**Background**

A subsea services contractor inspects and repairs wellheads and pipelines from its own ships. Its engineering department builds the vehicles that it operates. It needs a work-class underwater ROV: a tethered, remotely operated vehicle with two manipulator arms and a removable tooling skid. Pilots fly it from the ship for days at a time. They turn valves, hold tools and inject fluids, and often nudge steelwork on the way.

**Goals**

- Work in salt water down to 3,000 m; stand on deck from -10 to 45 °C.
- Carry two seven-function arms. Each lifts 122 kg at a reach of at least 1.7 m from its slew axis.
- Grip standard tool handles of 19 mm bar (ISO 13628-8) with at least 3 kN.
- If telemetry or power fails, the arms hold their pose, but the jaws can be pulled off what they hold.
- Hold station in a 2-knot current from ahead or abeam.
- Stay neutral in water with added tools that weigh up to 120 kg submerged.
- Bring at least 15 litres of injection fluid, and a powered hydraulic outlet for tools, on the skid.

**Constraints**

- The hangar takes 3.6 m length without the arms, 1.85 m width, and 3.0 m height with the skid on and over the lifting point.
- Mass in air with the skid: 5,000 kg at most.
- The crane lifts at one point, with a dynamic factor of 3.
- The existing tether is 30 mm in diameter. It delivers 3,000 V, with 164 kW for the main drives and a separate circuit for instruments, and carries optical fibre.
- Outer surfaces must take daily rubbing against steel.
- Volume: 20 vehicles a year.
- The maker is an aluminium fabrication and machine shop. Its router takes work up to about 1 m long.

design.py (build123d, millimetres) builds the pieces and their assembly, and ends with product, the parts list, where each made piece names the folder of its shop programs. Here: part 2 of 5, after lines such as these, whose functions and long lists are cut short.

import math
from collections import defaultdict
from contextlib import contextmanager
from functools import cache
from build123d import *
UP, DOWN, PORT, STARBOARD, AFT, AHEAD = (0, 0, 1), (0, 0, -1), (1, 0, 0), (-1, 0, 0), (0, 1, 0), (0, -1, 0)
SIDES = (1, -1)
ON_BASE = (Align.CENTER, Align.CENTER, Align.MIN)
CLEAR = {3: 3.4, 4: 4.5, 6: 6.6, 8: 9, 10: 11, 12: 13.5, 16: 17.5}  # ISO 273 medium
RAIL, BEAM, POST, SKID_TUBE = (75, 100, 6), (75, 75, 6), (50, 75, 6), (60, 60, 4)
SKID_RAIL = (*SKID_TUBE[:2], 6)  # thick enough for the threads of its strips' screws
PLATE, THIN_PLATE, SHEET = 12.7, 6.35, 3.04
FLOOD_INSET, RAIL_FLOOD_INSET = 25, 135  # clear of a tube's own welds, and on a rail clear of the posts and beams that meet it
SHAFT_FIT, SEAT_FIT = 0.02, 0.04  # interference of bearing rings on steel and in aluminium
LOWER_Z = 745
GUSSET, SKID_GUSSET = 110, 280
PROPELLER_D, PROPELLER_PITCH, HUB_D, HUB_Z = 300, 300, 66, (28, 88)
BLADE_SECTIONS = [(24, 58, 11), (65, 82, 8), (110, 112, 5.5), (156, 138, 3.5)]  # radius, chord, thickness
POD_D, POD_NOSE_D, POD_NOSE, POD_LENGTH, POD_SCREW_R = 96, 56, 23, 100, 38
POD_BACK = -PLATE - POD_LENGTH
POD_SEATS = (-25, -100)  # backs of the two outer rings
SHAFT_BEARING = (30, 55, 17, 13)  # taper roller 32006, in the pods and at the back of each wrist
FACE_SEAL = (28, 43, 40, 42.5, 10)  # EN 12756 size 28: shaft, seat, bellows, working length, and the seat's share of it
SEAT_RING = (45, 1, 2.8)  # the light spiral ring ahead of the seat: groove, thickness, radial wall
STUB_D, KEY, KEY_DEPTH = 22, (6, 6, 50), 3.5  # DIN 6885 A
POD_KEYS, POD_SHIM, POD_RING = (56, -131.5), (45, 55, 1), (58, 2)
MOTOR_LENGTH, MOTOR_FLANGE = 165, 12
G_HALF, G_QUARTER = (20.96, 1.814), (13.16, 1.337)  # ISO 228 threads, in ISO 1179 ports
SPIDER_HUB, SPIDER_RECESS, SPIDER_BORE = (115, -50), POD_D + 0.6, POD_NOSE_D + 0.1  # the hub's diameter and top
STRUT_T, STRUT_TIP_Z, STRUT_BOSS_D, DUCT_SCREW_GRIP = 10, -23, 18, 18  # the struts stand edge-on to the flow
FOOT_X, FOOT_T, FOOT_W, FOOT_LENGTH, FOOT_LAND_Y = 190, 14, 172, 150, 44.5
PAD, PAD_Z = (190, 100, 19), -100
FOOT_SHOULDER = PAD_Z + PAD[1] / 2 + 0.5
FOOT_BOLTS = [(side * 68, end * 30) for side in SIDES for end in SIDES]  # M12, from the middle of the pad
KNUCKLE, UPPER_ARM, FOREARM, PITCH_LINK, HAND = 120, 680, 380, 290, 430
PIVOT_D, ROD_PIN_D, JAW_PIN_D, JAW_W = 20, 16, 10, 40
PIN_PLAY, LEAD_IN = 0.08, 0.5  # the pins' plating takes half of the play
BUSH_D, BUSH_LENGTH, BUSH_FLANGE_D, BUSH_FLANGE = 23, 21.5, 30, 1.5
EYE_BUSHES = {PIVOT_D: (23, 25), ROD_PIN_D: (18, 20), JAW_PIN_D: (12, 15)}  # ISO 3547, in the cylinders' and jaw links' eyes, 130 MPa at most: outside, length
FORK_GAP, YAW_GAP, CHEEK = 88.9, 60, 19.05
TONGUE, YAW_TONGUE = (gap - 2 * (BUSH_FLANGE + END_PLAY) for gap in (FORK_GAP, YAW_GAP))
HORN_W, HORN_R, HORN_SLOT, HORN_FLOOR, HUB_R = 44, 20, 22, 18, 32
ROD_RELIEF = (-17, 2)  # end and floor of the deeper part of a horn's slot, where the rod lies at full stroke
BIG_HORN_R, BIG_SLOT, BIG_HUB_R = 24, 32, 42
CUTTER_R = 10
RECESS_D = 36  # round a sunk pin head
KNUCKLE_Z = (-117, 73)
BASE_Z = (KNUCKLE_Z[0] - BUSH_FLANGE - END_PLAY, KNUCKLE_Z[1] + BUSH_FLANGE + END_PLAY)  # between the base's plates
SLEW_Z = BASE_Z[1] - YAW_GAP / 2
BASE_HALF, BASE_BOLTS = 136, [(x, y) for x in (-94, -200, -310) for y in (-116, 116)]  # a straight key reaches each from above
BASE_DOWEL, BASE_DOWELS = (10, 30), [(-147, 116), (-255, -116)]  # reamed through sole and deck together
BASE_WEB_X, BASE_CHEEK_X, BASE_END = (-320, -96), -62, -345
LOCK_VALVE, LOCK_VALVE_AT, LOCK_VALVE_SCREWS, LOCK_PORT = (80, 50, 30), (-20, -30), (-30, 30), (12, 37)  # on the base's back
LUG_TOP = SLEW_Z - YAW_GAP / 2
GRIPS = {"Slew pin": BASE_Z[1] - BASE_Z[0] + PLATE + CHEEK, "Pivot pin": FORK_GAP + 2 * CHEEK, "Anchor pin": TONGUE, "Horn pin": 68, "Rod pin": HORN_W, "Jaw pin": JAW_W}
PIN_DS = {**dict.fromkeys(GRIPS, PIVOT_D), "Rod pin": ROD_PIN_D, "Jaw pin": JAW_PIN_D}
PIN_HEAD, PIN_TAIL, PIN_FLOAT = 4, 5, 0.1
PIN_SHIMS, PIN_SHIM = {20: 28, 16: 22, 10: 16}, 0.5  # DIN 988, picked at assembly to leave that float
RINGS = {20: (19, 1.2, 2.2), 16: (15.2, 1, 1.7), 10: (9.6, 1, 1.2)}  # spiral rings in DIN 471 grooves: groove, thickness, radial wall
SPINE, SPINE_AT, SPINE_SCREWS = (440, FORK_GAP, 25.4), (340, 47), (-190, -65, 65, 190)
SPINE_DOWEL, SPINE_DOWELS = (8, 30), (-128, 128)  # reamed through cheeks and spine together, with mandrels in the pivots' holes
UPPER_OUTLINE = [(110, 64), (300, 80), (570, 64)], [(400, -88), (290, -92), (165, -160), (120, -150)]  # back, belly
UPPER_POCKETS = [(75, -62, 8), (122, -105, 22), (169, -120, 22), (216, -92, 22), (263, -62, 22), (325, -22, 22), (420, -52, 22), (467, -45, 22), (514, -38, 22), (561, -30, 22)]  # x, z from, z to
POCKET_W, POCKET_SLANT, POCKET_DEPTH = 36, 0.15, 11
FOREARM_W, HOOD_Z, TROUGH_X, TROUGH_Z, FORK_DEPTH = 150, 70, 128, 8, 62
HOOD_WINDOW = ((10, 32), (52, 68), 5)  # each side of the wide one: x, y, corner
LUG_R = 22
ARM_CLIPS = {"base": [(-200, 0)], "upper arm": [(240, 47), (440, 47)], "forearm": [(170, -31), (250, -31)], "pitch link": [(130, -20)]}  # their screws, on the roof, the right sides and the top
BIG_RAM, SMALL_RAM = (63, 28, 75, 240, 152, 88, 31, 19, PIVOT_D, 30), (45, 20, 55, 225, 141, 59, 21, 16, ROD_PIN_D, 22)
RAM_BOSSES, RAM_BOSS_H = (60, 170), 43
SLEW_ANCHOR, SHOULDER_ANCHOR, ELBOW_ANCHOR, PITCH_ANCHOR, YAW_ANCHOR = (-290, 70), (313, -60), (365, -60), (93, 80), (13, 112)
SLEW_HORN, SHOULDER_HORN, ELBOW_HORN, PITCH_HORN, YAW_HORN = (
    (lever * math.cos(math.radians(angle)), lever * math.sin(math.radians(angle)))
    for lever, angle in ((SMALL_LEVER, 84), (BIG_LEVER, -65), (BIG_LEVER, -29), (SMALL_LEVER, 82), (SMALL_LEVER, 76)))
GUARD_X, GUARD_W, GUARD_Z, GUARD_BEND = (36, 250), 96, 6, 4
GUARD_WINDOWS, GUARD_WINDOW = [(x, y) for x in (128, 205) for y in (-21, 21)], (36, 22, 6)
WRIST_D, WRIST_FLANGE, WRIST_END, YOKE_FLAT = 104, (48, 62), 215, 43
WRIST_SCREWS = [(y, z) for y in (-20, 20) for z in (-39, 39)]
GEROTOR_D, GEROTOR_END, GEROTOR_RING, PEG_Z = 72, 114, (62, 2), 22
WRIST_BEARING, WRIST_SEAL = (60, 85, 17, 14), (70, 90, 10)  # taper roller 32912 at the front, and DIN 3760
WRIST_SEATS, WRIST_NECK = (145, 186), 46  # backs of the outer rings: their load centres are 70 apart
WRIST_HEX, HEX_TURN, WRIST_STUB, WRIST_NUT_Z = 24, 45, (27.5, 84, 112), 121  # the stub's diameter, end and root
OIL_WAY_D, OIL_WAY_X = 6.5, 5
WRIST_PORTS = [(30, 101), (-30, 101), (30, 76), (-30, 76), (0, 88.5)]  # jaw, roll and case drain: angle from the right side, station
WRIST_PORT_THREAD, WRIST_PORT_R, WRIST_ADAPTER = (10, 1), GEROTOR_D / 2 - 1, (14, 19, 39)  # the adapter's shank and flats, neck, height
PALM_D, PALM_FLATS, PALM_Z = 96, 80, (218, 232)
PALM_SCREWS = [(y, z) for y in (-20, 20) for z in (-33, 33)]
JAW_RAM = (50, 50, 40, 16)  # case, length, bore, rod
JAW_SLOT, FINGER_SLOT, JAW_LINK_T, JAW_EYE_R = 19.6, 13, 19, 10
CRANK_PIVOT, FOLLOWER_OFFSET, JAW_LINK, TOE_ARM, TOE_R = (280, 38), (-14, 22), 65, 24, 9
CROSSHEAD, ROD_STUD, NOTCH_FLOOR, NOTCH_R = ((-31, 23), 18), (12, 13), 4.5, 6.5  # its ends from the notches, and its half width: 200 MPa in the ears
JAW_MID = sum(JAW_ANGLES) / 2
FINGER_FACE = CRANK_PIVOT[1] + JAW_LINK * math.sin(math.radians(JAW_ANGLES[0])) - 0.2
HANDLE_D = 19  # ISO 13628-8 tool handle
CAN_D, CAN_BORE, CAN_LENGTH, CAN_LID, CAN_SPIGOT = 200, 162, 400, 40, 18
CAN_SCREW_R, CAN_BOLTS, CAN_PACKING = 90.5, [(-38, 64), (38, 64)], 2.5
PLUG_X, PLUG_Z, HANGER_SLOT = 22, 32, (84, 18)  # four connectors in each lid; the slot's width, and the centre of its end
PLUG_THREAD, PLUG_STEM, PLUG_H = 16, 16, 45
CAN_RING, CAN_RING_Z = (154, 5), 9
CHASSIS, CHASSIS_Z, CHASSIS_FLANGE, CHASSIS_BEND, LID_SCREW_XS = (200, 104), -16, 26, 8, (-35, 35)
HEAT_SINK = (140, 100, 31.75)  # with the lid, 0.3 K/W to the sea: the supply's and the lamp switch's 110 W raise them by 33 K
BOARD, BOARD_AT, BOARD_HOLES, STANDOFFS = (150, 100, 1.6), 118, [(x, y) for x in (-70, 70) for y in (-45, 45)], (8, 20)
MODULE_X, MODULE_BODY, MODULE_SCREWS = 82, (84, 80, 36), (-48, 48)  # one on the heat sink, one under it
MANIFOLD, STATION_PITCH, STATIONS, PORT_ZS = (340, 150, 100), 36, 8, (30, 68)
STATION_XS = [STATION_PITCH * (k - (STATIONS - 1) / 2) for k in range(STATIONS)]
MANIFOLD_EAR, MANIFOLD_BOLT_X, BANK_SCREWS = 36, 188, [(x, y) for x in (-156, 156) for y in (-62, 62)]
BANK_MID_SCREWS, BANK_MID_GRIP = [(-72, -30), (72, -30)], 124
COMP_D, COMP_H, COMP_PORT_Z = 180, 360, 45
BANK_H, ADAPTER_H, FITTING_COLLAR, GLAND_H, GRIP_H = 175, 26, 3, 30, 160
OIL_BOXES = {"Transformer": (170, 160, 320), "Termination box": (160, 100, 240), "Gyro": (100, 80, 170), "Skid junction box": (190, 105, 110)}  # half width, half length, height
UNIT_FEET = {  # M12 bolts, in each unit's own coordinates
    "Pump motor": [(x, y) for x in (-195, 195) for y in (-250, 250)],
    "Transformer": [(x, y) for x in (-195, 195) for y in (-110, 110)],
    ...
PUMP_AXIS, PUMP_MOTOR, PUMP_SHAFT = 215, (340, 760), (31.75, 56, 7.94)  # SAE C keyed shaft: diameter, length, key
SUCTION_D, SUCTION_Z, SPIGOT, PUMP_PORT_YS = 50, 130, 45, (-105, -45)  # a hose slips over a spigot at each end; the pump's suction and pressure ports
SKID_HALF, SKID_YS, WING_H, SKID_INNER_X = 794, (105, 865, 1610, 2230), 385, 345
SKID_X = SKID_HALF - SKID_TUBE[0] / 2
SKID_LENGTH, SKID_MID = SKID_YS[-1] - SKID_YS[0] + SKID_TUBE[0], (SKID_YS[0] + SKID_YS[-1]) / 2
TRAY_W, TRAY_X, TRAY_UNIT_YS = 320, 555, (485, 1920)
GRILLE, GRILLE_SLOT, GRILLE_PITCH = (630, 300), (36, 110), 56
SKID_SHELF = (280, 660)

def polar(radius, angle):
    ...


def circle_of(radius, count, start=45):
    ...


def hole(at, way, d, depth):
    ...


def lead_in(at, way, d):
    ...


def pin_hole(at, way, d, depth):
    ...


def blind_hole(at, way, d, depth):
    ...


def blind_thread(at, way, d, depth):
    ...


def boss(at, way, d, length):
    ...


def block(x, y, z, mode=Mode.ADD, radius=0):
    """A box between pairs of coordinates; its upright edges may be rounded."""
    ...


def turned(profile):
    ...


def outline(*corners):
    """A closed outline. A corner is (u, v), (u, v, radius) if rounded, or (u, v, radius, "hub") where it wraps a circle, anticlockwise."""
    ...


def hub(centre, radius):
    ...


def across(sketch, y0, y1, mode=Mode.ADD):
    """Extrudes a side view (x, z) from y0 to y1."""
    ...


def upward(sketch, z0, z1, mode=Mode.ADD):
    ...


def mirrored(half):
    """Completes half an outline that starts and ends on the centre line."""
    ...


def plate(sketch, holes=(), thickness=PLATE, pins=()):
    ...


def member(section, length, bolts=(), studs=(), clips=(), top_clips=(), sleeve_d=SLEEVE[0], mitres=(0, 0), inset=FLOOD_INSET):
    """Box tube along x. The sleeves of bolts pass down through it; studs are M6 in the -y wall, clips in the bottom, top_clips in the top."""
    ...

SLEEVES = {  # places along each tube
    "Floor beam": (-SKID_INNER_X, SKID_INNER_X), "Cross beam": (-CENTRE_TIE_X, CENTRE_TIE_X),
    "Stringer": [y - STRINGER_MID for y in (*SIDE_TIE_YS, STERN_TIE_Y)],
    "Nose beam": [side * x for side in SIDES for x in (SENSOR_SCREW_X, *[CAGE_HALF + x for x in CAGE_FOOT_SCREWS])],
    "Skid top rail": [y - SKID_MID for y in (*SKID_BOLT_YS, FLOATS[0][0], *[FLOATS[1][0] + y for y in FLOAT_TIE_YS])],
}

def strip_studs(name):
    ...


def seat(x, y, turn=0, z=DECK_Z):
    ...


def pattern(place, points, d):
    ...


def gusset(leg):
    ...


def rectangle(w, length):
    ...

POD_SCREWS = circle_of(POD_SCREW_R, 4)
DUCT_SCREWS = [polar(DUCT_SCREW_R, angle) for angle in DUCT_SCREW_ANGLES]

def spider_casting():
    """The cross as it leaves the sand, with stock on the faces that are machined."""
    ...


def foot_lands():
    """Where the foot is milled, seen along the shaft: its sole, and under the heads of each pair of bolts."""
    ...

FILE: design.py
def make_spider():
    reach = 2 * FOOT_X
    with BuildPart() as spider:
        add(spider_casting())
        block((-reach, reach), (-reach, reach), (-FOOT_LENGTH, 0), Mode.INTERSECT)
        upward(foot_lands(), -FOOT_LENGTH, FOOT_SHOULDER, Mode.SUBTRACT)
        hole((0, 0, -PLATE), DOWN, SPIDER_RECESS, FOOT_LENGTH)
        hole((0, 0, 0), DOWN, SPIDER_BORE, PLATE)
        for x, y in POD_SCREWS:
            hole((x, y, 0), DOWN, CLEAR[8], PLATE)
        for x, y in DUCT_SCREWS:
            hole((x, y, 0), DOWN, CLEAR[6], DUCT_SCREW_GRIP)
            hole((x, y, -DUCT_SCREW_GRIP), DOWN, 11, DUCT_SCREW_GRIP)
        for y, z in FOOT_BOLTS:
            hole((FOOT_X, y, PAD_Z + z), STARBOARD, CLEAR[12], FOOT_T)
    return spider.part


SEAL_FRONT = POD_SEATS[0] + FACE_SEAL[3]
SEAT_GROOVE = (SEAL_FRONT, SEAL_FRONT + SEAT_RING[1] + 0.1)


def make_pod():
    """The motor's leak oil fills it. Only the front outer ring is pressed; the rear one slides, and its shim sets the end play."""
    r, nose, seal_r, groove = POD_D / 2, POD_NOSE_D / 2, FACE_SEAL[1] / 2, SEAT_RING[0] / 2
    tight, easy, step = (SHAFT_BEARING[1] - SEAT_FIT) / 2, (SHAFT_BEARING[1] + SHAFT_FIT) / 2, POD_SEATS[0] - SHAFT_BEARING[3] - 1
    with BuildPart() as pod:
        turned([(easy + 0.5, POD_BACK), (r - 1, POD_BACK), (r, POD_BACK + 1), (r, -PLATE - 1), (r - 1, -PLATE), (nose, -PLATE), (nose, POD_NOSE - 2), (nose - 2, POD_NOSE),
                (seal_r + 0.7, POD_NOSE), (seal_r, POD_NOSE - 2), (seal_r, SEAT_GROOVE[1]), (groove, SEAT_GROOVE[1]), (groove, SEAT_GROOVE[0]), (seal_r, SEAT_GROOVE[0]),
                (seal_r, POD_SEATS[0]), (tight, POD_SEATS[0]), (tight, step), (easy, step - 1), (easy, POD_BACK + 1)])
        for x, y in POD_SCREWS:
            blind_thread((x, y, -PLATE), DOWN, 8, 16)
            blind_thread((x, y, POD_BACK), UP, 8, 16)
    return pod.part


def make_seal_seat():
    shaft, seat, _, _, length = FACE_SEAL
    with BuildPart() as ring:
        turned([(shaft / 2 + 1, SEAL_FRONT - length), (seat / 2 - 1, SEAL_FRONT - length), (seat / 2, SEAL_FRONT - length + 2), (seat / 2, SEAL_FRONT), (shaft / 2 + 1, SEAL_FRONT)])
    return ring.part


def make_seal_bellows():
    """Its tail is moulded 2% under the shaft and grips it; its spring and the oil press its face on the seat."""
    (shaft, _, outside, _, seat), back = FACE_SEAL, POD_SEATS[0]
    face, r, tail = SEAL_FRONT - seat, outside / 2, shaft / 2 - 0.3
    with BuildPart() as bellows:
        turned([(tail, back), (r - 2, back), (r, back + 2), (r, face - 3), (r - 2.5, face - 3), (r - 2.5, face), (shaft / 2 + 1, face), (shaft / 2 + 1, back + 12), (tail, back + 12)])
    return bellows.part


def keyseat(z):
    with BuildSketch(Plane.YZ.offset(STUB_D / 2 - KEY_DEPTH)) as slot:
        with Locations((0, z)):
            SlotOverall(KEY[2], KEY[0], rotation=90)
    extrude(slot.sketch, KEY[1], mode=Mode.SUBTRACT)


def keyed_bore(z0, z1):
    hole((0, 0, z0), UP, STUB_D + 0.02, z1 - z0)
    block((0, STUB_D / 2 + 2.8), (-KEY[0] / 2 - 0.02, KEY[0] / 2 + 0.02), (z0, z1), Mode.SUBTRACT)


WASHERS = {12: (13, 24, 2.5), 16: (17, 30, 3)}  # ISO 7089
SHAFT_THREAD = (HUB_Z[1] - 4, HUB_Z[1] + 17)  # its relief lies inside the hub, so that the washer is centred on the thread
SHAFT_END = -160


def make_propeller_shaft():
    """The seal's land is under the bearing's bore, and ends in the shoulder that the propeller is drawn against."""
    r, land, stub, collar = (SHAFT_BEARING[0] + SHAFT_FIT) / 2, FACE_SEAL[0] / 2, STUB_D / 2, (POD_SEATS[0] - SHAFT_BEARING[2], POD_SEATS[1] + SHAFT_BEARING[2])
    root, tip = SHAFT_THREAD
    with BuildPart() as shaft:
        turned([(0, SHAFT_END), (stub - 1, SHAFT_END), (stub, SHAFT_END + 1), (stub, POD_SEATS[1] - 3), (r - 1, POD_SEATS[1] - 3), (r, POD_SEATS[1] - 2), (r, collar[1]), (r + 3, collar[1]),
                (r + 3, collar[0]), (r, collar[0]), (r, POD_SEATS[0] - 1), (r - 0.4, POD_SEATS[0]), (land, POD_SEATS[0]), (land, HUB_Z[0] - 2), (land - 0.3, HUB_Z[0]), (stub, HUB_Z[0]),
                (stub, root - 1), (stub - 1, root), (6.6, root), (6.6, root + 4), (8, root + 4), (8, tip - 1.4), (6.6, tip), (0, tip)])
        for z in POD_KEYS:
            keyseat(z)
    return shaft.part


def make_propeller(hand):
    with BuildPart() as blade:
        for radius, chord, thickness in BLADE_SECTIONS:
            run, rise = polar(1, math.degrees(math.atan(PROPELLER_PITCH / (2 * math.pi * radius))))
            with BuildSketch(Plane((radius, 0, sum(HUB_Z) / 2), x_dir=(0, run, hand * rise), z_dir=PORT)):
                with BuildLine():
                    ThreePointArc((-chord / 2, 0.6), (0, thickness / 2), (chord / 2, 0.6))
                    Line((chord / 2, 0.6), (chord / 2, -0.6))
                    ThreePointArc((chord / 2, -0.6), (0, -thickness / 2), (-chord / 2, -0.6))
                    Line((-chord / 2, -0.6), (-chord / 2, 0.6))
                make_face()
        loft()
        Cylinder(PROPELLER_D / 2, 2 * PROPELLER_D, mode=Mode.INTERSECT)
    with BuildPart() as propeller:
        turned([(0, HUB_Z[0]), (HUB_D / 2, HUB_Z[0]), (HUB_D / 2, HUB_Z[1] - 3), (HUB_D / 2 - 3, HUB_Z[1]), (0, HUB_Z[1])])
        with PolarLocations(0, 4, 45):
            add(blade.part)
        keyed_bore(*HUB_Z)
    return propeller.part


MOTOR_END = POD_BACK - MOTOR_LENGTH
MOTOR_PORTS = [(MOTOR_END + 20, G_HALF), (MOTOR_END + 64, G_HALF), (MOTOR_END + 104, G_QUARTER)]  # supply, return and case drain
MOTOR_PAD_W, MOTOR_PORT_DEPTH = 36, 16


def face_gland(z, ring):
    """Groove for an O-ring under a flat face (ISO 3601-2), from outside to inside."""
    inner, outer, floor = ring[0] / 2, ring[0] / 2 + 1.35 * ring[1], z - 0.75 * ring[1]
    return [(outer, z), (outer, floor), (inner, floor), (inner, z)]


def make_thruster_motor():
    spigot, nose, r = SHAFT_BEARING[1] / 2 - 0.05, POD_SEATS[1] - POD_SHIM[2], POD_D / 2
    with BuildPart() as motor:
        turned([(0, MOTOR_END + 56), (38, MOTOR_END + 56), (46, MOTOR_END + 66), (46, POD_BACK - 50), (42, POD_BACK - 40), (42, POD_BACK - MOTOR_FLANGE), (r, POD_BACK - MOTOR_FLANGE), (r, POD_BACK),
                *face_gland(POD_BACK, POD_RING), (spigot, POD_BACK), (spigot, nose - 1), (spigot - 1, nose), (POD_SHIM[0] / 2, nose), (POD_SHIM[0] / 2, POD_BACK + 5), (15, POD_BACK + 5), (15, POD_BACK + 2.2), (20, POD_BACK + 2.2), (20, POD_BACK - 90), (0, POD_BACK - 90)])
        block((-30, 30), (-45, 45), (MOTOR_END, MOTOR_END + 56), radius=10)
        block((25, r), (-MOTOR_PAD_W / 2, MOTOR_PAD_W / 2), (MOTOR_END, MOTOR_PORTS[-1][0] + MOTOR_PAD_W / 2))
        for x, y in POD_SCREWS:
            hole((x, y, POD_BACK - MOTOR_FLANGE), DOWN, 17, MOTOR_LENGTH)
            hole((x, y, POD_BACK), DOWN, CLEAR[8], MOTOR_FLANGE)
        for z, (d, _) in MOTOR_PORTS:
            hole((r, 0, z), STARBOARD, d, MOTOR_PORT_DEPTH)
    return motor.part


def make_thruster_motor_shaft():
    with BuildPart() as barrel:
        boss((0, 0, POD_BACK - 89.9), UP, 39.9, 92)
        keyed_bore(SHAFT_END - 3, POD_BACK + 3)
    return barrel.part


# ---------------------------------------------------------------- arm

def make_base_sole():
    left = [(-42, 208, 10), (-90, 208, 10), (-125, BASE_HALF, 20), (BASE_END, BASE_HALF, 15)]
    shape = outline(hub((0, 0), 38), (-30, 70, 20), *left, *[(x, -y, r) for x, y, r in left[::-1]], (-30, -70, 20))
    return plate(shape, [(x, y, CLEAR[12]) for x, y in BASE_BOLTS] + [(x, y, BASE_DOWEL[0]) for x, y in BASE_DOWELS], CHEEK, [(0, 0, PIVOT_D)])


def make_base_roof():
    shape = outline(hub((0, 0), 34), (-46, 42, 15), (-46, 154, 10), (-78, 154, 10), (-78, 100, 15), (-108, 60, 30), (-230, 60, 30), hub(SLEW_ANCHOR, 28), (BASE_END, 50, 10), (BASE_END, -78, 10), (-315, -78, 10),
                    (-250, -30, 30), (-150, -30, 30), (-102, -98, 10), (-78, -98, 8), (-78, -154, 10), (-46, -154, 10), (-46, -42, 15))
    return plate(shape, [(*at, 6) for at in ARM_CLIPS["base"]], pins=[(0, 0, PIVOT_D), (*SLEW_ANCHOR, PIVOT_D)])


def make_base_web():
    return plate(outline((BASE_WEB_X[0], BASE_Z[0]), (BASE_WEB_X[1], BASE_Z[0]), (BASE_WEB_X[1], BASE_Z[1]), (BASE_WEB_X[0], BASE_Z[1])), [(-200, -30, 90)])


def make_base_back():
    """Stiffens the web against twist; the slew cylinder goes in over its step."""
    low, high = BASE_Z
    shape = outline((-70, low), (100, low), (100, LUG_TOP), (36, LUG_TOP, 10), (36, high), (-70, high))
    return plate(shape, [(LOCK_VALVE_AT[0] + x, LOCK_VALVE_AT[1], 8) for x in LOCK_VALVE_SCREWS])


def make_base_rib():
    """Takes a load that is slewed aside from the roof to the front bolts: 80 MPa at the welds.."""
    low, high = BASE_Z
    return plate(outline((-92, low), (92, low), (92, LUG_TOP - 5), (12, LUG_TOP - 5, 10), (12, high), (-92, high)))


def make_base_cheek():
    low, high = BASE_Z
    with BuildSketch() as crescent:
        with BuildLine():
            Polyline((96, -78), (96, low), (200, low), (200, -50))
            RadiusArc((200, -50), (146, high), -170)
            Polyline((146, high), (94, high), (94, 62))
            ThreePointArc((94, 62), (136, -14), (96, -78))
        make_face()
    return plate(crescent.sketch, thickness=CHEEK)


def make_base_lug():
    return plate(outline((BASE_WEB_X[0], PLATE / 2), (-215, PLATE / 2), (-215, 20), hub(SLEW_ANCHOR, 26), (BASE_WEB_X[0], 92)), pins=[(*SLEW_ANCHOR, PIVOT_D)])


def bush_seat(at, way, width):
    reach = Vector(way) * width / 2
    pin_hole(Vector(at) - reach, way, BUSH_D, width)
    lead_in(Vector(at) + reach, -reach, BUSH_D)


def sunk_pin_hole(x, z, width, grip):
    hole((x, -width / 2, z), AFT, PIVOT_D, width)
    for side in SIDES:
        hole((x, side * width / 2, z), (0, -side, 0), RECESS_D, (width - grip) / 2)
        lead_in((x, side * grip / 2, z), (0, -side, 0), PIVOT_D)


def horn_slot(end):
    """The slot for a rod's eye, open toward -x."""
    half = HORN_SLOT / 2
    return outline((-60, -half), (end, -half, CUTTER_R), (end, half, CUTTER_R), (-60, half))


def make_knuckle():
    low, high = KNUCKLE_Z
    horn = (KNUCKLE + SHOULDER_HORN[0], SHOULDER_HORN[1])
    with BuildPart() as knuckle:
        across(outline((-26, low, 5), (40, low, 20), hub(horn, BIG_HORN_R), hub((KNUCKLE, 0), BIG_HUB_R), (36, high, 10), (-26, high, 5)), -TONGUE / 2, TONGUE / 2)
        upward(outline((-26, 30), (52, 30), (52, TONGUE / 2), (43, TONGUE / 2, CUTTER_R), hub(SLEW_HORN, HORN_R), (-26, TONGUE / 2)), SLEW_Z - HORN_W / 2, SLEW_Z + HORN_W / 2)
        for end, floor in ((36, HORN_FLOOR), ROD_RELIEF):
            across(Pos(0, SLEW_Z) * horn_slot(end), floor, 110, Mode.SUBTRACT)
        block((KNUCKLE + 16, 220), (-BIG_SLOT / 2, BIG_SLOT / 2), (low, high), Mode.SUBTRACT)
        bush_seat((0, 0, (low + high) / 2), UP, high - low)
        bush_seat((KNUCKLE, 0, 0), AFT, TONGUE)
        sunk_pin_hole(*horn, TONGUE, GRIPS["Horn pin"])
        pin_hole((*SLEW_HORN, SLEW_Z + HORN_W / 2), DOWN, ROD_PIN_D, HORN_W)
    return knuckle.part


def upper_arm_plate(side):
    """Lies on z = 0 with its pocketed outside up; side turns the belly for the left or the right plate."""
    back, belly = UPPER_OUTLINE
    with BuildPart() as cheek:
        upward(outline(hub((0, 0), BIG_HUB_R), *[(*p, 30) for p in belly[::-1]], hub((UPPER_ARM, 0), BIG_HUB_R), *[(*p, 100) for p in back[::-1]]), 0, CHEEK)
        for x, low, high in UPPER_POCKETS:
            left, right = x - POCKET_W / 2, x + POCKET_W / 2
            corners = [(left, low), (right, low), (right, high), (left, high)]
            upward(outline(*[(u + POCKET_SLANT * v, v, 7) for u, v in corners]), CHEEK - POCKET_DEPTH, CHEEK, Mode.SUBTRACT)
        for at in ((0, 0), (UPPER_ARM, 0), SHOULDER_ANCHOR, ELBOW_ANCHOR):
            pin_hole((*at, CHEEK), DOWN, PIVOT_D, CHEEK)
        for x in SPINE_DOWELS:
            hole((SPINE_AT[0] + x, SPINE_AT[1], 0), UP, SPINE_DOWEL[0], CHEEK)
        for x in SPINE_SCREWS:
            hole((SPINE_AT[0] + x, SPINE_AT[1], 0), UP, CLEAR[10], CHEEK)
            hole((SPINE_AT[0] + x, SPINE_AT[1], CHEEK), DOWN, 18, 8)
        if side > 0:
            mirror(about=Plane.XZ, mode=Mode.REPLACE)
        else:
            for at in ARM_CLIPS["upper arm"]:
                hole((*at, 0), UP, 6, CHEEK)
    return cheek.part


def make_upper_arm_left():
    return upper_arm_plate(1)


def make_upper_arm_right():
    return upper_arm_plate(-1)


def make_upper_arm_spine():
    with BuildPart() as spine:
        Box(*SPINE)
        for side in SIDES:
            for x in SPINE_SCREWS:
                blind_thread((x, side * FORK_GAP / 2, 0), (0, -side, 0), 10, 22)
            for x in SPINE_DOWELS:
                blind_hole((x, side * FORK_GAP / 2, 0), (0, -side, 0), SPINE_DOWEL[0], SPINE_DOWEL[1] / 2 + 1)
    return spine.part


def hood_windows():
    (x0, x1), (y0, y1), corner = HOOD_WINDOW
    with BuildSketch() as windows:
        with Locations(*[((x0 + x1) / 2, side * (y0 + y1) / 2) for side in SIDES]):
            RectangleRounded(x1 - x0, y1 - y0, corner)
    return windows.sketch


def make_forearm():
    half, belly, (lug_x, _) = FOREARM_W / 2, -38, PITCH_ANCHOR
    lug = [(lug_x + LUG_R, HOOD_Z, CUTTER_R), hub(PITCH_ANCHOR, LUG_R), (50, HOOD_Z, 30)]
    brow, lip = (-4, HOOD_Z, 25), (-24, 52)  # of the hood
    with BuildPart() as forearm:
        across(outline((*lip, 1), (20, 54, 40), (56, 22, 40), (100, belly, 8), hub((FOREARM, 0), -belly), (TROUGH_X + 12, HOOD_Z, 100), brow), -half, half)
        across(outline(hub((0, 0), BIG_HUB_R), hub(ELBOW_HORN, BIG_HORN_R), (118, belly, 30), (170, belly), (TROUGH_X, HOOD_Z), *lug, brow, lip), -TONGUE / 2, TONGUE / 2)
        block((-60, 110), (-BIG_SLOT / 2, BIG_SLOT / 2), (-80, -HORN_FLOOR), Mode.SUBTRACT, CUTTER_R)
        block((TROUGH_X, FOREARM + 60), (-FORK_GAP / 2, FORK_GAP / 2), (TROUGH_Z, 110), Mode.SUBTRACT, CUTTER_R)
        block((FOREARM - FORK_DEPTH, FOREARM + 60), (-FORK_GAP / 2, FORK_GAP / 2), (-60, 60), Mode.SUBTRACT, CUTTER_R)
        block((52, TROUGH_X + 30), (-YAW_GAP / 2, YAW_GAP / 2), (38, 110), Mode.SUBTRACT, CUTTER_R)
        block((6, 36), (-45, 45), (60, 110), Mode.SUBTRACT, CUTTER_R)  # windows in the hood
        upward(hood_windows(), 0, HOOD_Z, Mode.SUBTRACT)
        for side in SIDES:
            across(outline((125, -24, CUTTER_R), (325, -24, CUTTER_R), (325, 26, CUTTER_R), (78, 50, CUTTER_R)), *sorted((side * half, side * (half - 20))), Mode.SUBTRACT)
        bush_seat((0, 0, 0), AFT, TONGUE)
        sunk_pin_hole(*ELBOW_HORN, TONGUE, GRIPS["Horn pin"])
        sunk_pin_hole(FOREARM, 0, FOREARM_W, GRIPS["Pivot pin"])
        sunk_pin_hole(*PITCH_ANCHOR, FOREARM_W, GRIPS["Anchor pin"])
        for x, z in ARM_CLIPS["forearm"]:
            blind_thread((x, -half, z), AFT, 6, 12)
    return forearm.part


def make_pitch_link():
    half, gap, horn_front = TONGUE / 2, YAW_GAP / 2, PITCH_HORN[0] + HORN_R
    nose = outline(hub((0, 0), HUB_R), (35, -half), (PITCH_LINK + 50, -half), (PITCH_LINK + 50, half), (horn_front, half), hub(PITCH_HORN, HORN_R))
    with BuildPart() as link:
        upward(outline((-40, -half), (PITCH_LINK - 60, -half, 100), hub((PITCH_LINK, 0), 34), (PITCH_LINK - 60, half, 100), (205, half, 60), hub(YAW_ANCHOR, LUG_R), (52, 80, CUTTER_R), (52, half, CUTTER_R), (-40, half)), -half, half)
        block((-40, 40), (-HORN_W / 2, HORN_W / 2), (0, 110))
        across(outline((-50, -60), (40, -60), (40, 120), (-50, 120)) - nose, -half, half, Mode.SUBTRACT)
        for end, floor in ((40, HORN_FLOOR), ROD_RELIEF):
            upward(horn_slot(end), floor, 110, Mode.SUBTRACT)
        across(outline((-30, -gap), (400, -gap), (400, gap), (-30, gap)), half, 150, Mode.SUBTRACT)
        across(outline((110, -gap, CUTTER_R), (400, -gap), (400, gap), (110, gap, CUTTER_R)), HORN_FLOOR, half, Mode.SUBTRACT)
        across(outline((PITCH_LINK - FORK_DEPTH, -gap, CUTTER_R), (400, -gap), (400, gap), (PITCH_LINK - FORK_DEPTH, gap, CUTTER_R)), -half, half, Mode.SUBTRACT)
        across(outline((60, -gap, CUTTER_R), (205, -gap, CUTTER_R), (205, gap, CUTTER_R), (60, gap, CUTTER_R)), -half, -5, Mode.SUBTRACT)
        bush_seat((0, 0, 0), AFT, TONGUE)
        pin_hole((PITCH_HORN[0], -HORN_W / 2, PITCH_HORN[1]), AFT, ROD_PIN_D, HORN_W)
        pin_hole((PITCH_LINK, 0, half), DOWN, PIVOT_D, TONGUE)
        pin_hole((*YAW_ANCHOR, half), DOWN, PIVOT_D, TONGUE)
        for at in ARM_CLIPS["pitch link"]:
            hole((*at, half), DOWN, 6, half - gap)
    return link.part


def make_wrist_yoke():
    back, front = WRIST_FLANGE
    with BuildPart() as yoke:
        boss((back, 0, 0), PORT, WRIST_D, front - back)
        block((back, front), (YOKE_FLAT, WRIST_D), (-WRIST_D, WRIST_D), Mode.SUBTRACT)
        upward(outline(hub((0, 0), HUB_R), (back, -HUB_R), (back, YOKE_FLAT)), -YAW_TONGUE / 2, YAW_TONGUE / 2)
        upward(outline(hub((0, 0), HUB_R), (back, 0), (front, YOKE_FLAT), hub(YAW_HORN, HORN_R)), -HORN_W / 2, HORN_W / 2)
        for end, floor in ((44, HORN_FLOOR), ROD_RELIEF):
            across(horn_slot(end), floor, 110, Mode.SUBTRACT)
        bush_seat((0, 0, 0), UP, YAW_TONGUE)
        pin_hole((*YAW_HORN, HORN_W / 2), DOWN, ROD_PIN_D, HORN_W)
        for y, z in WRIST_SCREWS:
            hole((front, y, z), STARBOARD, CLEAR[8], front - back)
        for side in SIDES:  # for the motor's pegs
            blind_hole((front, 0, side * PEG_Z), STARBOARD, 8, 10)
    return yoke.part


def make_cylinder_guard():
    inner, top = GUARD_W / 2 - SHEET, RAM_BOSS_H + SHEET
    with BuildPart() as guard:
        section = outline(*mirrored([(0, 0), (inner, RAM_BOSS_H, GUARD_BEND), (inner, GUARD_Z), (GUARD_W / 2, GUARD_Z), (GUARD_W / 2, top, GUARD_BEND + SHEET), (0, 0)]))
        extrude(Plane.YZ.offset(GUARD_X[0]) * section, GUARD_X[1] - GUARD_X[0], dir=PORT)
        with BuildSketch(Plane.XY.offset(RAM_BOSS_H)):
            with Locations(*GUARD_WINDOWS):
                RectangleRounded(*GUARD_WINDOW)
            with Locations(*[(x, 0) for x in RAM_BOSSES]):
                Circle(CLEAR[6] / 2)
        extrude(amount=SHEET, mode=Mode.SUBTRACT)
    return guard.part


def ring_groove(name):
    start = GRIPS[name] + PIN_SHIM + PIN_FLOAT
    return start, start + RINGS[PIN_DS[name]][1] + 0.1


def headed_pin(name):
    """It floats between head and ring, and stays with the fork: whatever swings on it does so on a PTFE-lined bush."""
    d, (a, b) = PIN_DS[name], ring_groove(name)
    r, head, end, groove = (d - PIN_PLAY) / 2, round(0.7 * d), GRIPS[name] + PIN_TAIL, RINGS[d][0] / 2
    with BuildPart() as pin:
        turned([(0, -PIN_HEAD), (head - 1, -PIN_HEAD), (head, 1 - PIN_HEAD), (head, 0), (r, 0), (r, a), (groove, a), (groove, b), (r, b), (r, end - 1), (r - 1, end), (0, end)])
    return pin.part


def make_slew_pin():
    return headed_pin("Slew pin")


def make_pivot_pin():
    return headed_pin("Pivot pin")


def make_anchor_pin():
    return headed_pin("Anchor pin")


def make_horn_pin():
    return headed_pin("Horn pin")


def make_rod_pin():
    return headed_pin("Rod pin")


def make_jaw_pin():
    return headed_pin("Jaw pin")


def make_cylinder_barrel(ram):
    bore, rod, outside, closed, stroke, tail, _, _, _, nose = ram
    with BuildPart() as barrel:
        boss((13, 0, 0), PORT, outside, closed - nose - 13)
        chamfer(barrel.edges().filter_by(GeomType.CIRCLE), 3)
        boss((0, -tail / 2, 0), AFT, 37, tail)
        for x in RAM_BOSSES:  # port blocks with the check and relief valves
            block((x - 14, x + 14), (-12, 12), (0, RAM_BOSS_H), radius=5)
        hole((22, 0, 0), PORT, bore, stroke + 18)
        hole((22, 0, 0), PORT, rod + 0.1, closed)
        hole((0, -tail / 2, 0), AFT, EYE_BUSHES[PIVOT_D][0], tail)
        if ram is not BIG_RAM:
            for x in RAM_BOSSES:
                hole((x, 0, RAM_BOSS_H), DOWN, 6, 12)
    return barrel.part


def make_cylinder_rod(ram):
    bore, rod, _, closed, _, _, width, eye, pin, _ = ram
    with BuildPart() as piston:
        boss((22 - closed, 0, 0), PORT, bore - 0.1, 18)
        boss((22 - closed, 0, 0), PORT, rod, closed - 32)
        boss((0, -width / 2, 0), AFT, 2 * eye, width)
        hole((0, -width / 2, 0), AFT, EYE_BUSHES[pin][0], width)
    return piston.part


# ---------------------------------------------------------------- wrist and jaw

def wrist_port(angle, z, radius):
    """A point on the axis of a hose's port, and the way out."""
    x, y = polar(1, angle - 90)
    return (radius * x, radius * y, z), (x, y, 0)


WRIST_SEAL_Z = (WRIST_END - WRIST_SEAL[2] - 0.5, WRIST_END - 0.5)


def make_wrist_housing():
    r, start, seal_r, (rear, front) = WRIST_D / 2, WRIST_FLANGE[1], WRIST_SEAL[1] / 2, WRIST_SEATS
    rear_r, front_r, rib = (SHAFT_BEARING[1] - SEAT_FIT) / 2, (WRIST_BEARING[1] - SEAT_FIT) / 2, WRIST_NECK / 2 + 1.5
    with BuildPart() as housing:
        turned([(GEROTOR_D / 2 + 1, start), (r - 1, start), (r, start + 1), (r, WRIST_END - 25), (r - 4, WRIST_END), (seal_r + 0.5, WRIST_END), (seal_r, WRIST_END - 1), (seal_r, WRIST_SEAL_Z[0]),
                (front_r + 0.5, WRIST_SEAL_Z[0]), (front_r, WRIST_SEAL_Z[0] - 1), (front_r, front), (front_r - 4, front), (front_r - 4, front - 14), (rib, rear + 13), (rib, rear),
                (rear_r, rear), (rear_r, 131), (30, 130), (30, GEROTOR_END), (GEROTOR_D / 2, GEROTOR_END), (GEROTOR_D / 2, start + 1)])
        for y, z in WRIST_SCREWS:
            blind_thread((-z, y, start), UP, 8, 19)
        for where in WRIST_PORTS:  # for the necks of the hose adapters, which screw into the motor
            hole(*wrist_port(*where, GEROTOR_D / 2 - 2), WRIST_ADAPTER[0] + 1, r)
    return housing.part


def make_wrist_adapter():
    across_neck, neck, height = WRIST_ADAPTER
    with BuildPart() as fitting:
        boss((0, 0, 0), DOWN, WRIST_PORT_THREAD[0], 8)
        boss((0, 0, 0), UP, across_neck - 0.2, neck)
        with BuildSketch(Plane.XY.offset(neck)):
            RegularPolygon(across_neck / 2, 6, major_radius=False)
        extrude(amount=height - neck)
    return fitting.part


def make_lock_valve():
    length, width, height = LOCK_VALVE
    with BuildPart() as valve:
        block((-length / 2, length / 2), (-width / 2, width / 2), (0, height), radius=3)
        for side in SIDES:  # a line from the valve pack below, and to the motor above
            boss((side * LOCK_PORT[0], -LOCK_PORT[1], height / 2), AFT, 14, 2 * LOCK_PORT[1])
        for x in LOCK_VALVE_SCREWS:
            hole((x, 0, 0), UP, CLEAR[8], height)
            hole((x, 0, 8), UP, 14, height)
    return valve.part


WRIST_THREAD = (GEROTOR_END + 2, WRIST_SEATS[0] - SHAFT_BEARING[2] + 1)


def drive_hexagon(flats):
    with BuildSketch() as hexagon:
        RegularPolygon(flats / 2, 6, major_radius=False, rotation=HEX_TURN)
    return hexagon.sketch


def oil_tubes(z, way):
    """A unit's two sealed transfer tubes, which enter the wrist shaft's oil ways."""
    for side in SIDES:
        boss((side * OIL_WAY_X, 0, z), way, OIL_WAY_D - 0.1, 8)

def make_wrist_shaft():
    r, journal, land, neck = SHAFT_BEARING[0] / 2, (WRIST_BEARING[0] + SHAFT_FIT) / 2, WRIST_SEAL[0] / 2, WRIST_NECK / 2
    (rear, front), shoulder, pocket = WRIST_SEATS, WRIST_SEATS[1] + WRIST_BEARING[2], PALM_Z[1] - JAW_RAM[1]
    stub, end, root = WRIST_STUB[0] / 2, *WRIST_STUB[1:]
    with BuildPart() as shaft:
        turned([(0, end), (stub - 1, end), (stub, end + 1), (stub, WRIST_THREAD[0]), (r, WRIST_THREAD[0] + r - stub), (r, WRIST_THREAD[1] - 2), (r - 1.1, WRIST_THREAD[1] - 2),
                (r - 1.1, WRIST_THREAD[1] + 1), (r + SHAFT_FIT / 2, WRIST_THREAD[1] + 1), (r + SHAFT_FIT / 2, rear + 2), (neck, rear + 10), (neck, rear + 20), (journal - 0.5, front - 11), (journal - 0.5, front - 2), (journal, front - 1),
                (journal, shoulder), (land - 0.5, shoulder), (land, shoulder + 1.5), (land, PALM_Z[0]), (PALM_D / 2 - 1, PALM_Z[0]), (PALM_D / 2, PALM_Z[0] + 1), (PALM_D / 2, PALM_Z[1] - 1), (PALM_D / 2 - 1, PALM_Z[1]),
                (JAW_RAM[0] / 2 + 1, PALM_Z[1]), (JAW_RAM[0] / 2, PALM_Z[1] - 1), (JAW_RAM[0] / 2, pocket), (0, pocket)])
        upward(drive_hexagon(2 * WRIST_HEX) - drive_hexagon(WRIST_HEX), end, root, Mode.SUBTRACT)
        for side in SIDES:  # the jaw opens by one and shuts by the other
            hole((side * OIL_WAY_X, 0, end), UP, OIL_WAY_D, pocket - end)
        for y, z in PALM_SCREWS:
            hole((-z, y, PALM_Z[0]), UP, 8, PALM_Z[1] - PALM_Z[0])
    return shaft.part


def make_gerotor_case():
    r, start = GEROTOR_D / 2 - 0.03, WRIST_FLANGE[1]
    with BuildPart() as case:
        turned([(0, start), (r, start), (r, GEROTOR_END - 1), (r - 1, GEROTOR_END), *face_gland(GEROTOR_END, GEROTOR_RING), (16, GEROTOR_END), (16, GEROTOR_END - 3), (24, GEROTOR_END - 3), (24, start + 14), (0, start + 14)])
        for side in SIDES:  # these pegs take its torque
            boss((side * PEG_Z, 0, start), DOWN, 7.9, 8)
        for where in WRIST_PORTS:
            hole(*wrist_port(*where, WRIST_PORT_R), WRIST_ADAPTER[0] + 0.5, 2)
            hole(*wrist_port(*where, WRIST_PORT_R - 9), WRIST_PORT_THREAD[0], 10)
    return case.part


def make_gerotor_rotor():
    floor = WRIST_STUB[1] - 0.5
    with BuildPart() as rotor:
        boss((0, 0, WRIST_FLANGE[1] + 14.1), UP, 47.9, GEROTOR_END - WRIST_FLANGE[1] - 17.2)
        upward(drive_hexagon(WRIST_HEX + 0.1), floor, GEROTOR_END, Mode.SUBTRACT)
        oil_tubes(floor, UP)
    return rotor.part


def make_jaw_cylinder_case():
    outside, length, bore, rod = JAW_RAM
    with BuildPart() as case:
        turned([(0, -length), (outside / 2 - 1, -length), (outside / 2 - 0.03, 1 - length), (outside / 2 - 0.03, 0), (rod / 2 + 0.05, 0), (rod / 2 + 0.05, -10), (bore / 2, -10), (bore / 2, 6 - length), (0, 6 - length)])
        oil_tubes(-length, DOWN)
    return case.part


def toe_travel(angle):
    return TOE_ARM * math.sin(math.radians(angle - JAW_MID))


def make_jaw_cylinder_rod():
    """The origin is the middle of the crosshead's two notches."""
    piston, shoulder = PALM_Z[1] - CRANK_PIVOT[0] - 33, CROSSHEAD[0][0]
    with BuildPart() as rod:
        boss((piston, 0, 0), PORT, JAW_RAM[2] - 0.1, 12)
        boss((piston, 0, 0), PORT, JAW_RAM[3], shoulder - piston)
        boss((shoulder, 0, 0), PORT, *ROD_STUD)
    return rod.part


def make_crosshead():
    (back, front), half, notch = *CROSSHEAD, TOE_R + 0.1
    side = [(front, half, 5), (notch, half), (notch, NOTCH_FLOOR, NOTCH_R), (-notch, NOTCH_FLOOR, NOTCH_R), (-notch, half), (back, half, 5)]
    with BuildPart() as head:
        upward(outline(*side, *[(p[0], -p[1], *p[2:]) for p in side[::-1]]), -JAW_LINK_T / 2, JAW_LINK_T / 2)
        blind_thread((back, 0, 0), PORT, ROD_STUD[0], ROD_STUD[1] + 1)
    return head.part


FOLLOWER_PIVOT = (CRANK_PIVOT[0] + FOLLOWER_OFFSET[0], CRANK_PIVOT[1] + FOLLOWER_OFFSET[1])
PALM_T = 12


def make_palm():
    face = PALM_Z[1] + PALM_T
    cheek = [(PALM_Z[1], -PALM_FLATS / 2), hub((FOLLOWER_PIVOT[0], -FOLLOWER_PIVOT[1]), 13), hub((CRANK_PIVOT[0], -CRANK_PIVOT[1]), 14), hub(CRANK_PIVOT, 14), hub(FOLLOWER_PIVOT, 13), (PALM_Z[1], PALM_FLATS / 2)]
    with BuildPart() as palm:
        boss((PALM_Z[1], 0, 0), PORT, PALM_D, PALM_T)
        block((PALM_Z[1], face), (-PALM_FLATS / 2, PALM_FLATS / 2), (-PALM_D, PALM_D), Mode.INTERSECT)
        upward(outline(*cheek), -JAW_W / 2, JAW_W / 2)
        block((face, 320), (-90, 90), (-JAW_SLOT / 2, JAW_SLOT / 2), Mode.SUBTRACT)
        with BuildSketch(Plane.YZ.offset(PALM_Z[1])):
            RectangleRounded(52, JAW_SLOT, 6.5)
        extrude(amount=PALM_T, mode=Mode.SUBTRACT)
        for y, z in PALM_SCREWS:
            hole((face, y, z), STARBOARD, CLEAR[8], PALM_T)
        for x, y in (CRANK_PIVOT, FOLLOWER_PIVOT):
            for side in SIDES:
                pin_hole((x, side * y, -side * JAW_W / 2), (0, 0, side), JAW_PIN_D, JAW_W)
    return palm.part


JAW_EYES = [(x, 0, EYE_BUSHES[JAW_PIN_D][0]) for x in (0, JAW_LINK)]


def make_jaw_crank():
    toe = polar(TOE_ARM, -90 - JAW_MID)
    neck = [tuple(Vector(*polar(TOE_ARM - 10, -90 - JAW_MID)) + Vector(*polar(side * 5.3, -JAW_MID)))[:2] for side in (-1, 1)]
    shape = outline(hub((0, 0), JAW_EYE_R), (*neck[0], 5), hub(toe, TOE_R), (*neck[1], 5), (14, -JAW_EYE_R, 12), hub((JAW_LINK, 0), JAW_EYE_R - 1))
    return plate(shape, (), JAW_LINK_T, JAW_EYES)


def make_jaw_follower():
    return plate(outline(hub((0, 0), JAW_EYE_R - 1), hub((JAW_LINK, 0), JAW_EYE_R - 1)), (), JAW_LINK_T, JAW_EYES)


FINGER_LENGTH = HAND - CRANK_PIVOT[0] - JAW_LINK
HANDLE_X = 48


def make_finger():
    face, notch = -FINGER_FACE, HANDLE_D * 0.6
    with BuildPart() as finger:
        upward(outline(hub((0, 0), 12), (16, face, 3), (HANDLE_X - notch, face), (HANDLE_X, face + notch * 0.7, 7), (HANDLE_X + notch, face), (FINGER_LENGTH, face), (FINGER_LENGTH, face + 9, 3), (35, 16, 30), hub(FOLLOWER_OFFSET, 12)), -JAW_W / 2, JAW_W / 2)
        block((-40, FINGER_SLOT), (-50, 50), (-JAW_SLOT / 2, JAW_SLOT / 2), Mode.SUBTRACT)
        for at in ((0, 0), FOLLOWER_OFFSET):
            pin_hole((*at, -JAW_W / 2), UP, JAW_PIN_D, JAW_W)
    return finger.part


# ---------------------------------------------------------------- cans and valves

CAN_SCREWS = circle_of(CAN_SCREW_R, 4)


def make_can_tube():
    r, bore, tube_bore = CAN_D / 2, CAN_BORE / 2, CAN_BORE / 2 - 1
    with BuildPart() as can:
        turned([(bore + 1, 0), (r - 1, 0), (r, 1), (r, CAN_LENGTH - 1), (r - 1, CAN_LENGTH), (bore + 1, CAN_LENGTH), (bore, CAN_LENGTH - 2.5), (bore, CAN_LENGTH - 22), (tube_bore, CAN_LENGTH - 24), (tube_bore, 24), (bore, 22), (bore, 2.5)])
        for x, y in CAN_SCREWS:
            blind_thread((x, y, 0), UP, 8, 16)
            blind_thread((x, y, CAN_LENGTH), DOWN, 8, 16)
    return can.part


def ring_gland(r, z, ring):
    """Groove for a piston-type O-ring (ISO 3601-2), from below to above."""
    half = 0.6 * ring[1]
    return [(r, z - half), (ring[0] / 2, z - half), (ring[0] / 2, z + half), (r, z + half)]


LID_SCREW_GRIP = 22


def make_can_lid():
    r, spigot = CAN_D / 2, CAN_BORE / 2 - 0.05
    with BuildPart() as lid:
        turned([(0, -CAN_LID), (r - 2, -CAN_LID), (r, 2 - CAN_LID), (r, -1), (r - 1, 0), (spigot, 0), *ring_gland(spigot, CAN_RING_Z, CAN_RING), (spigot, CAN_SPIGOT - 1), (spigot - 1, CAN_SPIGOT), (0, CAN_SPIGOT)])
        for x, y in CAN_SCREWS:
            hole((x, y, 0), DOWN, CLEAR[8], CAN_LID)
            hole((x, y, -LID_SCREW_GRIP), DOWN, 14, CAN_LID)
        for at in CAN_BOLTS:
            blind_thread((*at, -CAN_LID), UP, 12, 21)
        for at in rectangle(2 * PLUG_X, 2 * PLUG_Z):
            blind_thread((*at, -CAN_LID), UP, PLUG_THREAD, 20)
            hole((*at, -CAN_LID), UP, 14, CAN_LID + CAN_SPIGOT)
        for x in LID_SCREW_XS:
            blind_thread((x, 0, CAN_SPIGOT), DOWN, 8, 22)
    return lid.part


def make_chassis():
    (length, width), t = CHASSIS, THIN_PLATE
    with BuildPart() as tray:
        across(outline((0, -t, CHASSIS_BEND + t), (length, -t), (length, 0), (t, 0, CHASSIS_BEND), (t, CHASSIS_FLANGE), (0, CHASSIS_FLANGE)), -width / 2, width / 2)
        for x, y in BOARD_HOLES:
            hole((BOARD_AT + x, y, 0), DOWN, 3, t)
        for y in LID_SCREW_XS:
            hole((0, y, -CHASSIS_Z), PORT, CLEAR[8], t)
    return tray.part


def make_heat_sink():
    """Its milled end is drawn against the lid, and the modules against its sides, all on thermal paste."""
    length, _, thickness = HEAT_SINK
    with BuildPart() as bar:
        Box(*HEAT_SINK, align=(Align.MIN, Align.CENTER, Align.CENTER))
        for y in LID_SCREW_XS:
            hole((0, y, 0), PORT, CLEAR[8], length)
        for side in SIDES:
            for x in MODULE_SCREWS:
                blind_thread((MODULE_X + x, 0, side * thickness / 2), (0, 0, -side), 3, 7)
    return bar.part


def make_valve_board():
    with BuildSketch() as card:
        RectangleRounded(*BOARD[:2], 2)
    return plate(card.sketch, [(x, y, 3.2) for x, y in BOARD_HOLES], BOARD[2])


# ISO 9974-1 ports: each fitting's soft seal bears on a spot face, or on the milled end. The thrusters' galleries are fed from both ends, 200 L/min at 7 m/s
GALLERY_YS, GALLERY_Z, GALLERY_D, GALLERY_THREAD, PORT_THREAD = (-10, 46), 54, 25, (33, 2), (18, 1.5)
GALLERY_FLATS, PORT_FLATS, SPOT_FACE, GALLERY_DEPTH = 41, 24, 1, 21
WORK_PORT_XS, WAY_D = (-9, 9), 10
BANK_BOSS = (-100, 15)  # for the cover's compensation


def make_valve_manifold():
    length, width, height = MANIFOLD
    with BuildPart() as body:
        Box(*MANIFOLD, align=ON_BASE)
        block((-length / 2 - MANIFOLD_EAR, length / 2 + MANIFOLD_EAR), (-width / 2, width / 2), (0, PLATE), radius=CUTTER_R)
        for x, y in UNIT_FEET["Valve manifold"]:
            hole((x, y, 0), UP, CLEAR[12], PLATE)
        for x, y in BANK_SCREWS:
            blind_thread((x, y, height), DOWN, 12, 21)
        for x, y in BANK_MID_SCREWS:
            blind_thread((x, y, height), DOWN, 8, 20)
        for x in STATION_XS:  # ports A and B, and the ways up to the valve
            for z, dx in zip(PORT_ZS, WORK_PORT_XS):
                blind_hole((x + dx, -width / 2, z), AFT, PORT_THREAD[0] - PORT_THREAD[1], 32)
                hole((x + dx, -width / 2, z), AFT, PORT_THREAD[0], 16)
                hole((x + dx, -width / 2, z), AFT, PORT_FLATS + 2, SPOT_FACE)
                blind_hole((x + dx, -width / 2 + 24, height), DOWN, WAY_D, height - z)
            for y in GALLERY_YS:
                blind_hole((x, y, height), DOWN, WAY_D, height - GALLERY_Z)
        for y in GALLERY_YS:  # pressure and tank galleries
            hole((-length / 2, y, GALLERY_Z), PORT, GALLERY_D, length)
            for end in SIDES:
                blind_hole((end * length / 2, y, GALLERY_Z), (-end, 0, 0), GALLERY_THREAD[0] - GALLERY_THREAD[1], GALLERY_DEPTH + 2 * GALLERY_THREAD[1])
                hole((end * length / 2, y, GALLERY_Z), (-end, 0, 0), GALLERY_THREAD[0], GALLERY_DEPTH)
    return body.part


def make_valve_bank():
    length, width, _ = MANIFOLD
    with BuildPart() as bank:
        block((-length / 2, length / 2), (-width / 2, width / 2), (0, 12), radius=6)
        block((-length / 2 + 25, length / 2 - 25), (-width / 2 + 3, width / 2 - 3), (12, 150), radius=18)
        fillet(bank.faces().sort_by(Axis.Z)[-1].edges(), 12)
        boss((0, 0, BANK_H), DOWN, 30, 30)
        boss((*BANK_BOSS, BANK_H), DOWN, 18, 30)
        for x, y in BANK_SCREWS:
            hole((x, y, 0), UP, CLEAR[12], 12)
        for x, y in BANK_MID_SCREWS:
            hole((x, y, 0), UP, CLEAR[8], BANK_MID_GRIP)
            hole((x, y, BANK_MID_GRIP), UP, 15, BANK_H)
    return bank.part


def make_fitting(thread, stem, flats, height=ADAPTER_H):
    """Its collar holds a soft seal that bears on the port's flat face (ISO 9974-2, ISO 1179-2)."""
    with BuildPart() as fitting:
        boss((0, 0, 0), DOWN, thread[0], stem)
        boss((0, 0, 0), UP, flats - 0.2, FITTING_COLLAR)
        with BuildSketch(Plane.XY.offset(FITTING_COLLAR)):
            RegularPolygon(flats / 2, 6, major_radius=False)
        extrude(amount=height - FITTING_COLLAR)
    return fitting.part


# ---------------------------------------------------------------- skid

SKID_W = SKID_TUBE[0]


def make_skid_rail():
    return member(SKID_RAIL, SKID_LENGTH, studs=strip_studs("Skid strip"), inset=RAIL_FLOOD_INSET)


def make_skid_top_rail():
    return member(SKID_TUBE, SKID_LENGTH, bolts=SLEEVES["Skid top rail"], inset=RAIL_FLOOD_INSET)


def make_skid_floor_beam():
    return member(SKID_TUBE, 2 * SKID_X - SKID_W)


def make_skid_top_beam():
    return member(SKID_TUBE, 2 * SKID_INNER_X - SKID_W)


def make_skid_wing_beam():
    return member(SKID_TUBE, SKID_X - SKID_INNER_X - SKID_W)


def make_skid_wing_post():
    return member(SKID_TUBE, WING_H - 2 * SKID_W)


def make_skid_post():
    return member(SKID_TUBE, LOWER_Z - 2 * SKID_W)


def make_skid_gusset():
    return gusset(SKID_GUSSET)


def make_skid_tray():
    with BuildSketch() as plan:
        RectangleRounded(TRAY_W, SKID_LENGTH - 30, 10)
        with Locations(*[(0, y - SKID_MID) for y in (1050, 1237.5, 1425)], *[(side * 95, y + dy - SKID_MID) for side in SIDES for y in TRAY_UNIT_YS for dy in (-130, 0, 130)]):
            RectangleRounded(90, 100, 25, mode=Mode.SUBTRACT)
    holes = [(0, y + end * MANIFOLD_BOLT_X - SKID_MID, 12) for y in TRAY_UNIT_YS for end in SIDES]
    return plate(plan.sketch, holes)


def make_skid_grille():
    width, height = GRILLE
    with BuildSketch() as panel:
        Rectangle(width, height)
        with GridLocations(GRILLE_PITCH, height / 2 - 10, 10, 2):
            RectangleRounded(*GRILLE_SLOT, 8, mode=Mode.SUBTRACT)
    return plate(panel.sketch, thickness=THIN_PLATE)


def make_skid_shelf():
    with BuildSketch() as plan:
        RectangleRounded(*SKID_SHELF, 10)
    return plate(plan.sketch, pattern(seat(0, 0, 90), UNIT_FEET["Skid junction box"], 12))


# ---------------------------------------------------------------- bought units

def feet(name, x, y):
    block((-x, x), (-y, y), (0, PLATE), radius=8)
    for at in UNIT_FEET[name]:
        hole((*at, 0), UP, CLEAR[12], PLATE)


PUMP_SCREWS, PUMP_PILOT, PUMP_FLANGE = [(side * 90.5, 0) for side in SIDES], 127, 15  # SAE J744 C two-bolt flange


def make_pump_motor():
    d, length = PUMP_MOTOR
    with BuildPart() as motor:
        boss((0, -length / 2, PUMP_AXIS), AFT, d - 20, length)
        for y in (-length / 2, length / 2 - 40):
            boss((0, y, PUMP_AXIS), AFT, d, 40)
        for y in sorted({y for _, y in UNIT_FEET["Pump motor"]}):
            block((-215, 215), (y - 40, y + 40), (0, PLATE))
            block((-130, 130), (y - 30, y + 30), (0, PUMP_AXIS - 70))
        block((-55, 55), (200, 320), (PUMP_AXIS, PUMP_AXIS + d / 2 + 25), radius=12)
        for at in UNIT_FEET["Pump motor"]:
            hole((*at, 0), UP, CLEAR[12], PLATE)
        for x, _ in PUMP_SCREWS:
            hole((x, -length / 2, PUMP_AXIS), AFT, 16, 30)
        hole((0, -length / 2, PUMP_AXIS), AFT, PUMP_PILOT, 13)
        hole((0, -length / 2, PUMP_AXIS), AFT, 40.1, 30)
        hole((0, 30 - length / 2, PUMP_AXIS), AFT, 150.1, length - 80)
    return motor.part


def keyed_stub(play=0, mode=Mode.ADD):
    d, length, key = PUMP_SHAFT
    with BuildSketch(Plane.XZ) as section:
        Circle(d / 2 + play)
        Rectangle(key + 2 * play, d / 2 + key / 2 + play, align=(Align.CENTER, Align.MIN))
    extrude(section.sketch, length + 10 * play, mode=mode)


def make_pump_motor_rotor():
    """The origin is on the motor's flange."""
    with BuildPart() as rotor:
        boss((0, 30.1, 0), AFT, 150, PUMP_MOTOR[1] - 80.2)
        boss((0, 0, 0), AFT, 40, 40)
        keyed_stub()
    return rotor.part


def make_pump_rotor():
    with BuildPart() as barrel:
        boss((0, -15.1, 0), AHEAD, 100, 149.8)
        keyed_stub(0.02, Mode.SUBTRACT)
    return barrel.part


def make_pump():
    with BuildPart() as pump:
        with BuildSketch(Plane.XZ):
            SlotOverall(220, 140)
        extrude(amount=PUMP_FLANGE)
        boss((0, 0, 0), AFT, PUMP_PILOT - 0.05, 12)
        block((-65, 65), (-250, -PUMP_FLANGE), (-85, 85), radius=20)
        boss((0, PUMP_PORT_YS[0], 85), UP, 60, 75)  # suction elbow
        boss((0, PUMP_PORT_YS[0], SUCTION_Z), AHEAD, SUCTION_D, 30 + SPIGOT)
        boss((0, PUMP_PORT_YS[1], 85), UP, 42, 30)
        for x, _ in PUMP_SCREWS:
            hole((x, 0, 0), AHEAD, CLEAR[16], PUMP_FLANGE)
        hole((0, 12, 0), AHEAD, 50, 27)
        hole((0, -15, 0), AHEAD, 100.1, 150)
    return pump.part


def make_oil_box(name):
    x, y, height = OIL_BOXES[name]
    with BuildPart() as box:
        feet(name, x + 45, y)
        block((-x, x), (-y, y), (0, height - 30), radius=25)
        block((-x - 8, x + 8), (-y - 8, y + 8), (height - 30, height), radius=30)
        with Locations((0, 0, height)), GridLocations(x / 2, y, 3, 2):
            Cylinder(20, GLAND_H, align=ON_BASE)
    return box.part


def make_oil_reservoir():
    with BuildPart() as unit:
        feet("Oil reservoir", 170, 110)
        turned([(0, 0), (125, 0), (125, 40), (118, 44), (118, 440), (125, 444), (125, 480), (40, 480), (40, 560), (0, 560)])
        boss((0, 0, PUMP_AXIS + SUCTION_Z), AFT, SUCTION_D, 118 + SPIGOT)
    return unit.part


def make_compensator():
    """Sold shut: the spring stays caged in its housing. The relief valve sits above the oil port, and the level sensor on top."""
    r = COMP_D / 2
    with BuildPart() as unit:
        feet("Compensator", r + 5, r + 5)
        turned([(0, 0), (r, 0), (r, 150), (r - 8, 154), (r - 8, COMP_H - 12), (r - 20, COMP_H), (14, COMP_H), (14, COMP_H + GLAND_H), (0, COMP_H + GLAND_H)])
        boss((0, 0, COMP_PORT_Z), PORT, 20, r + ADAPTER_H)
        boss((0, 0, COMP_PORT_Z + 60), PORT, 24, r + 18)
    return unit.part


def make_oil_filter():
    with BuildPart() as unit:
        feet("Oil filter", 50, 105)
        turned([(0, 0), (62, 0), (62, 90), (52, 100), (52, 330), (40, 350), (14, 352), (14, 370), (0, 370)])
    return unit.part


def make_trim_weight():
    with BuildPart() as weight:
        feet("Trim weight", 65, 175)
        block((-65, 65), (-125, 125), (0, 210), radius=10)
    return weight.part
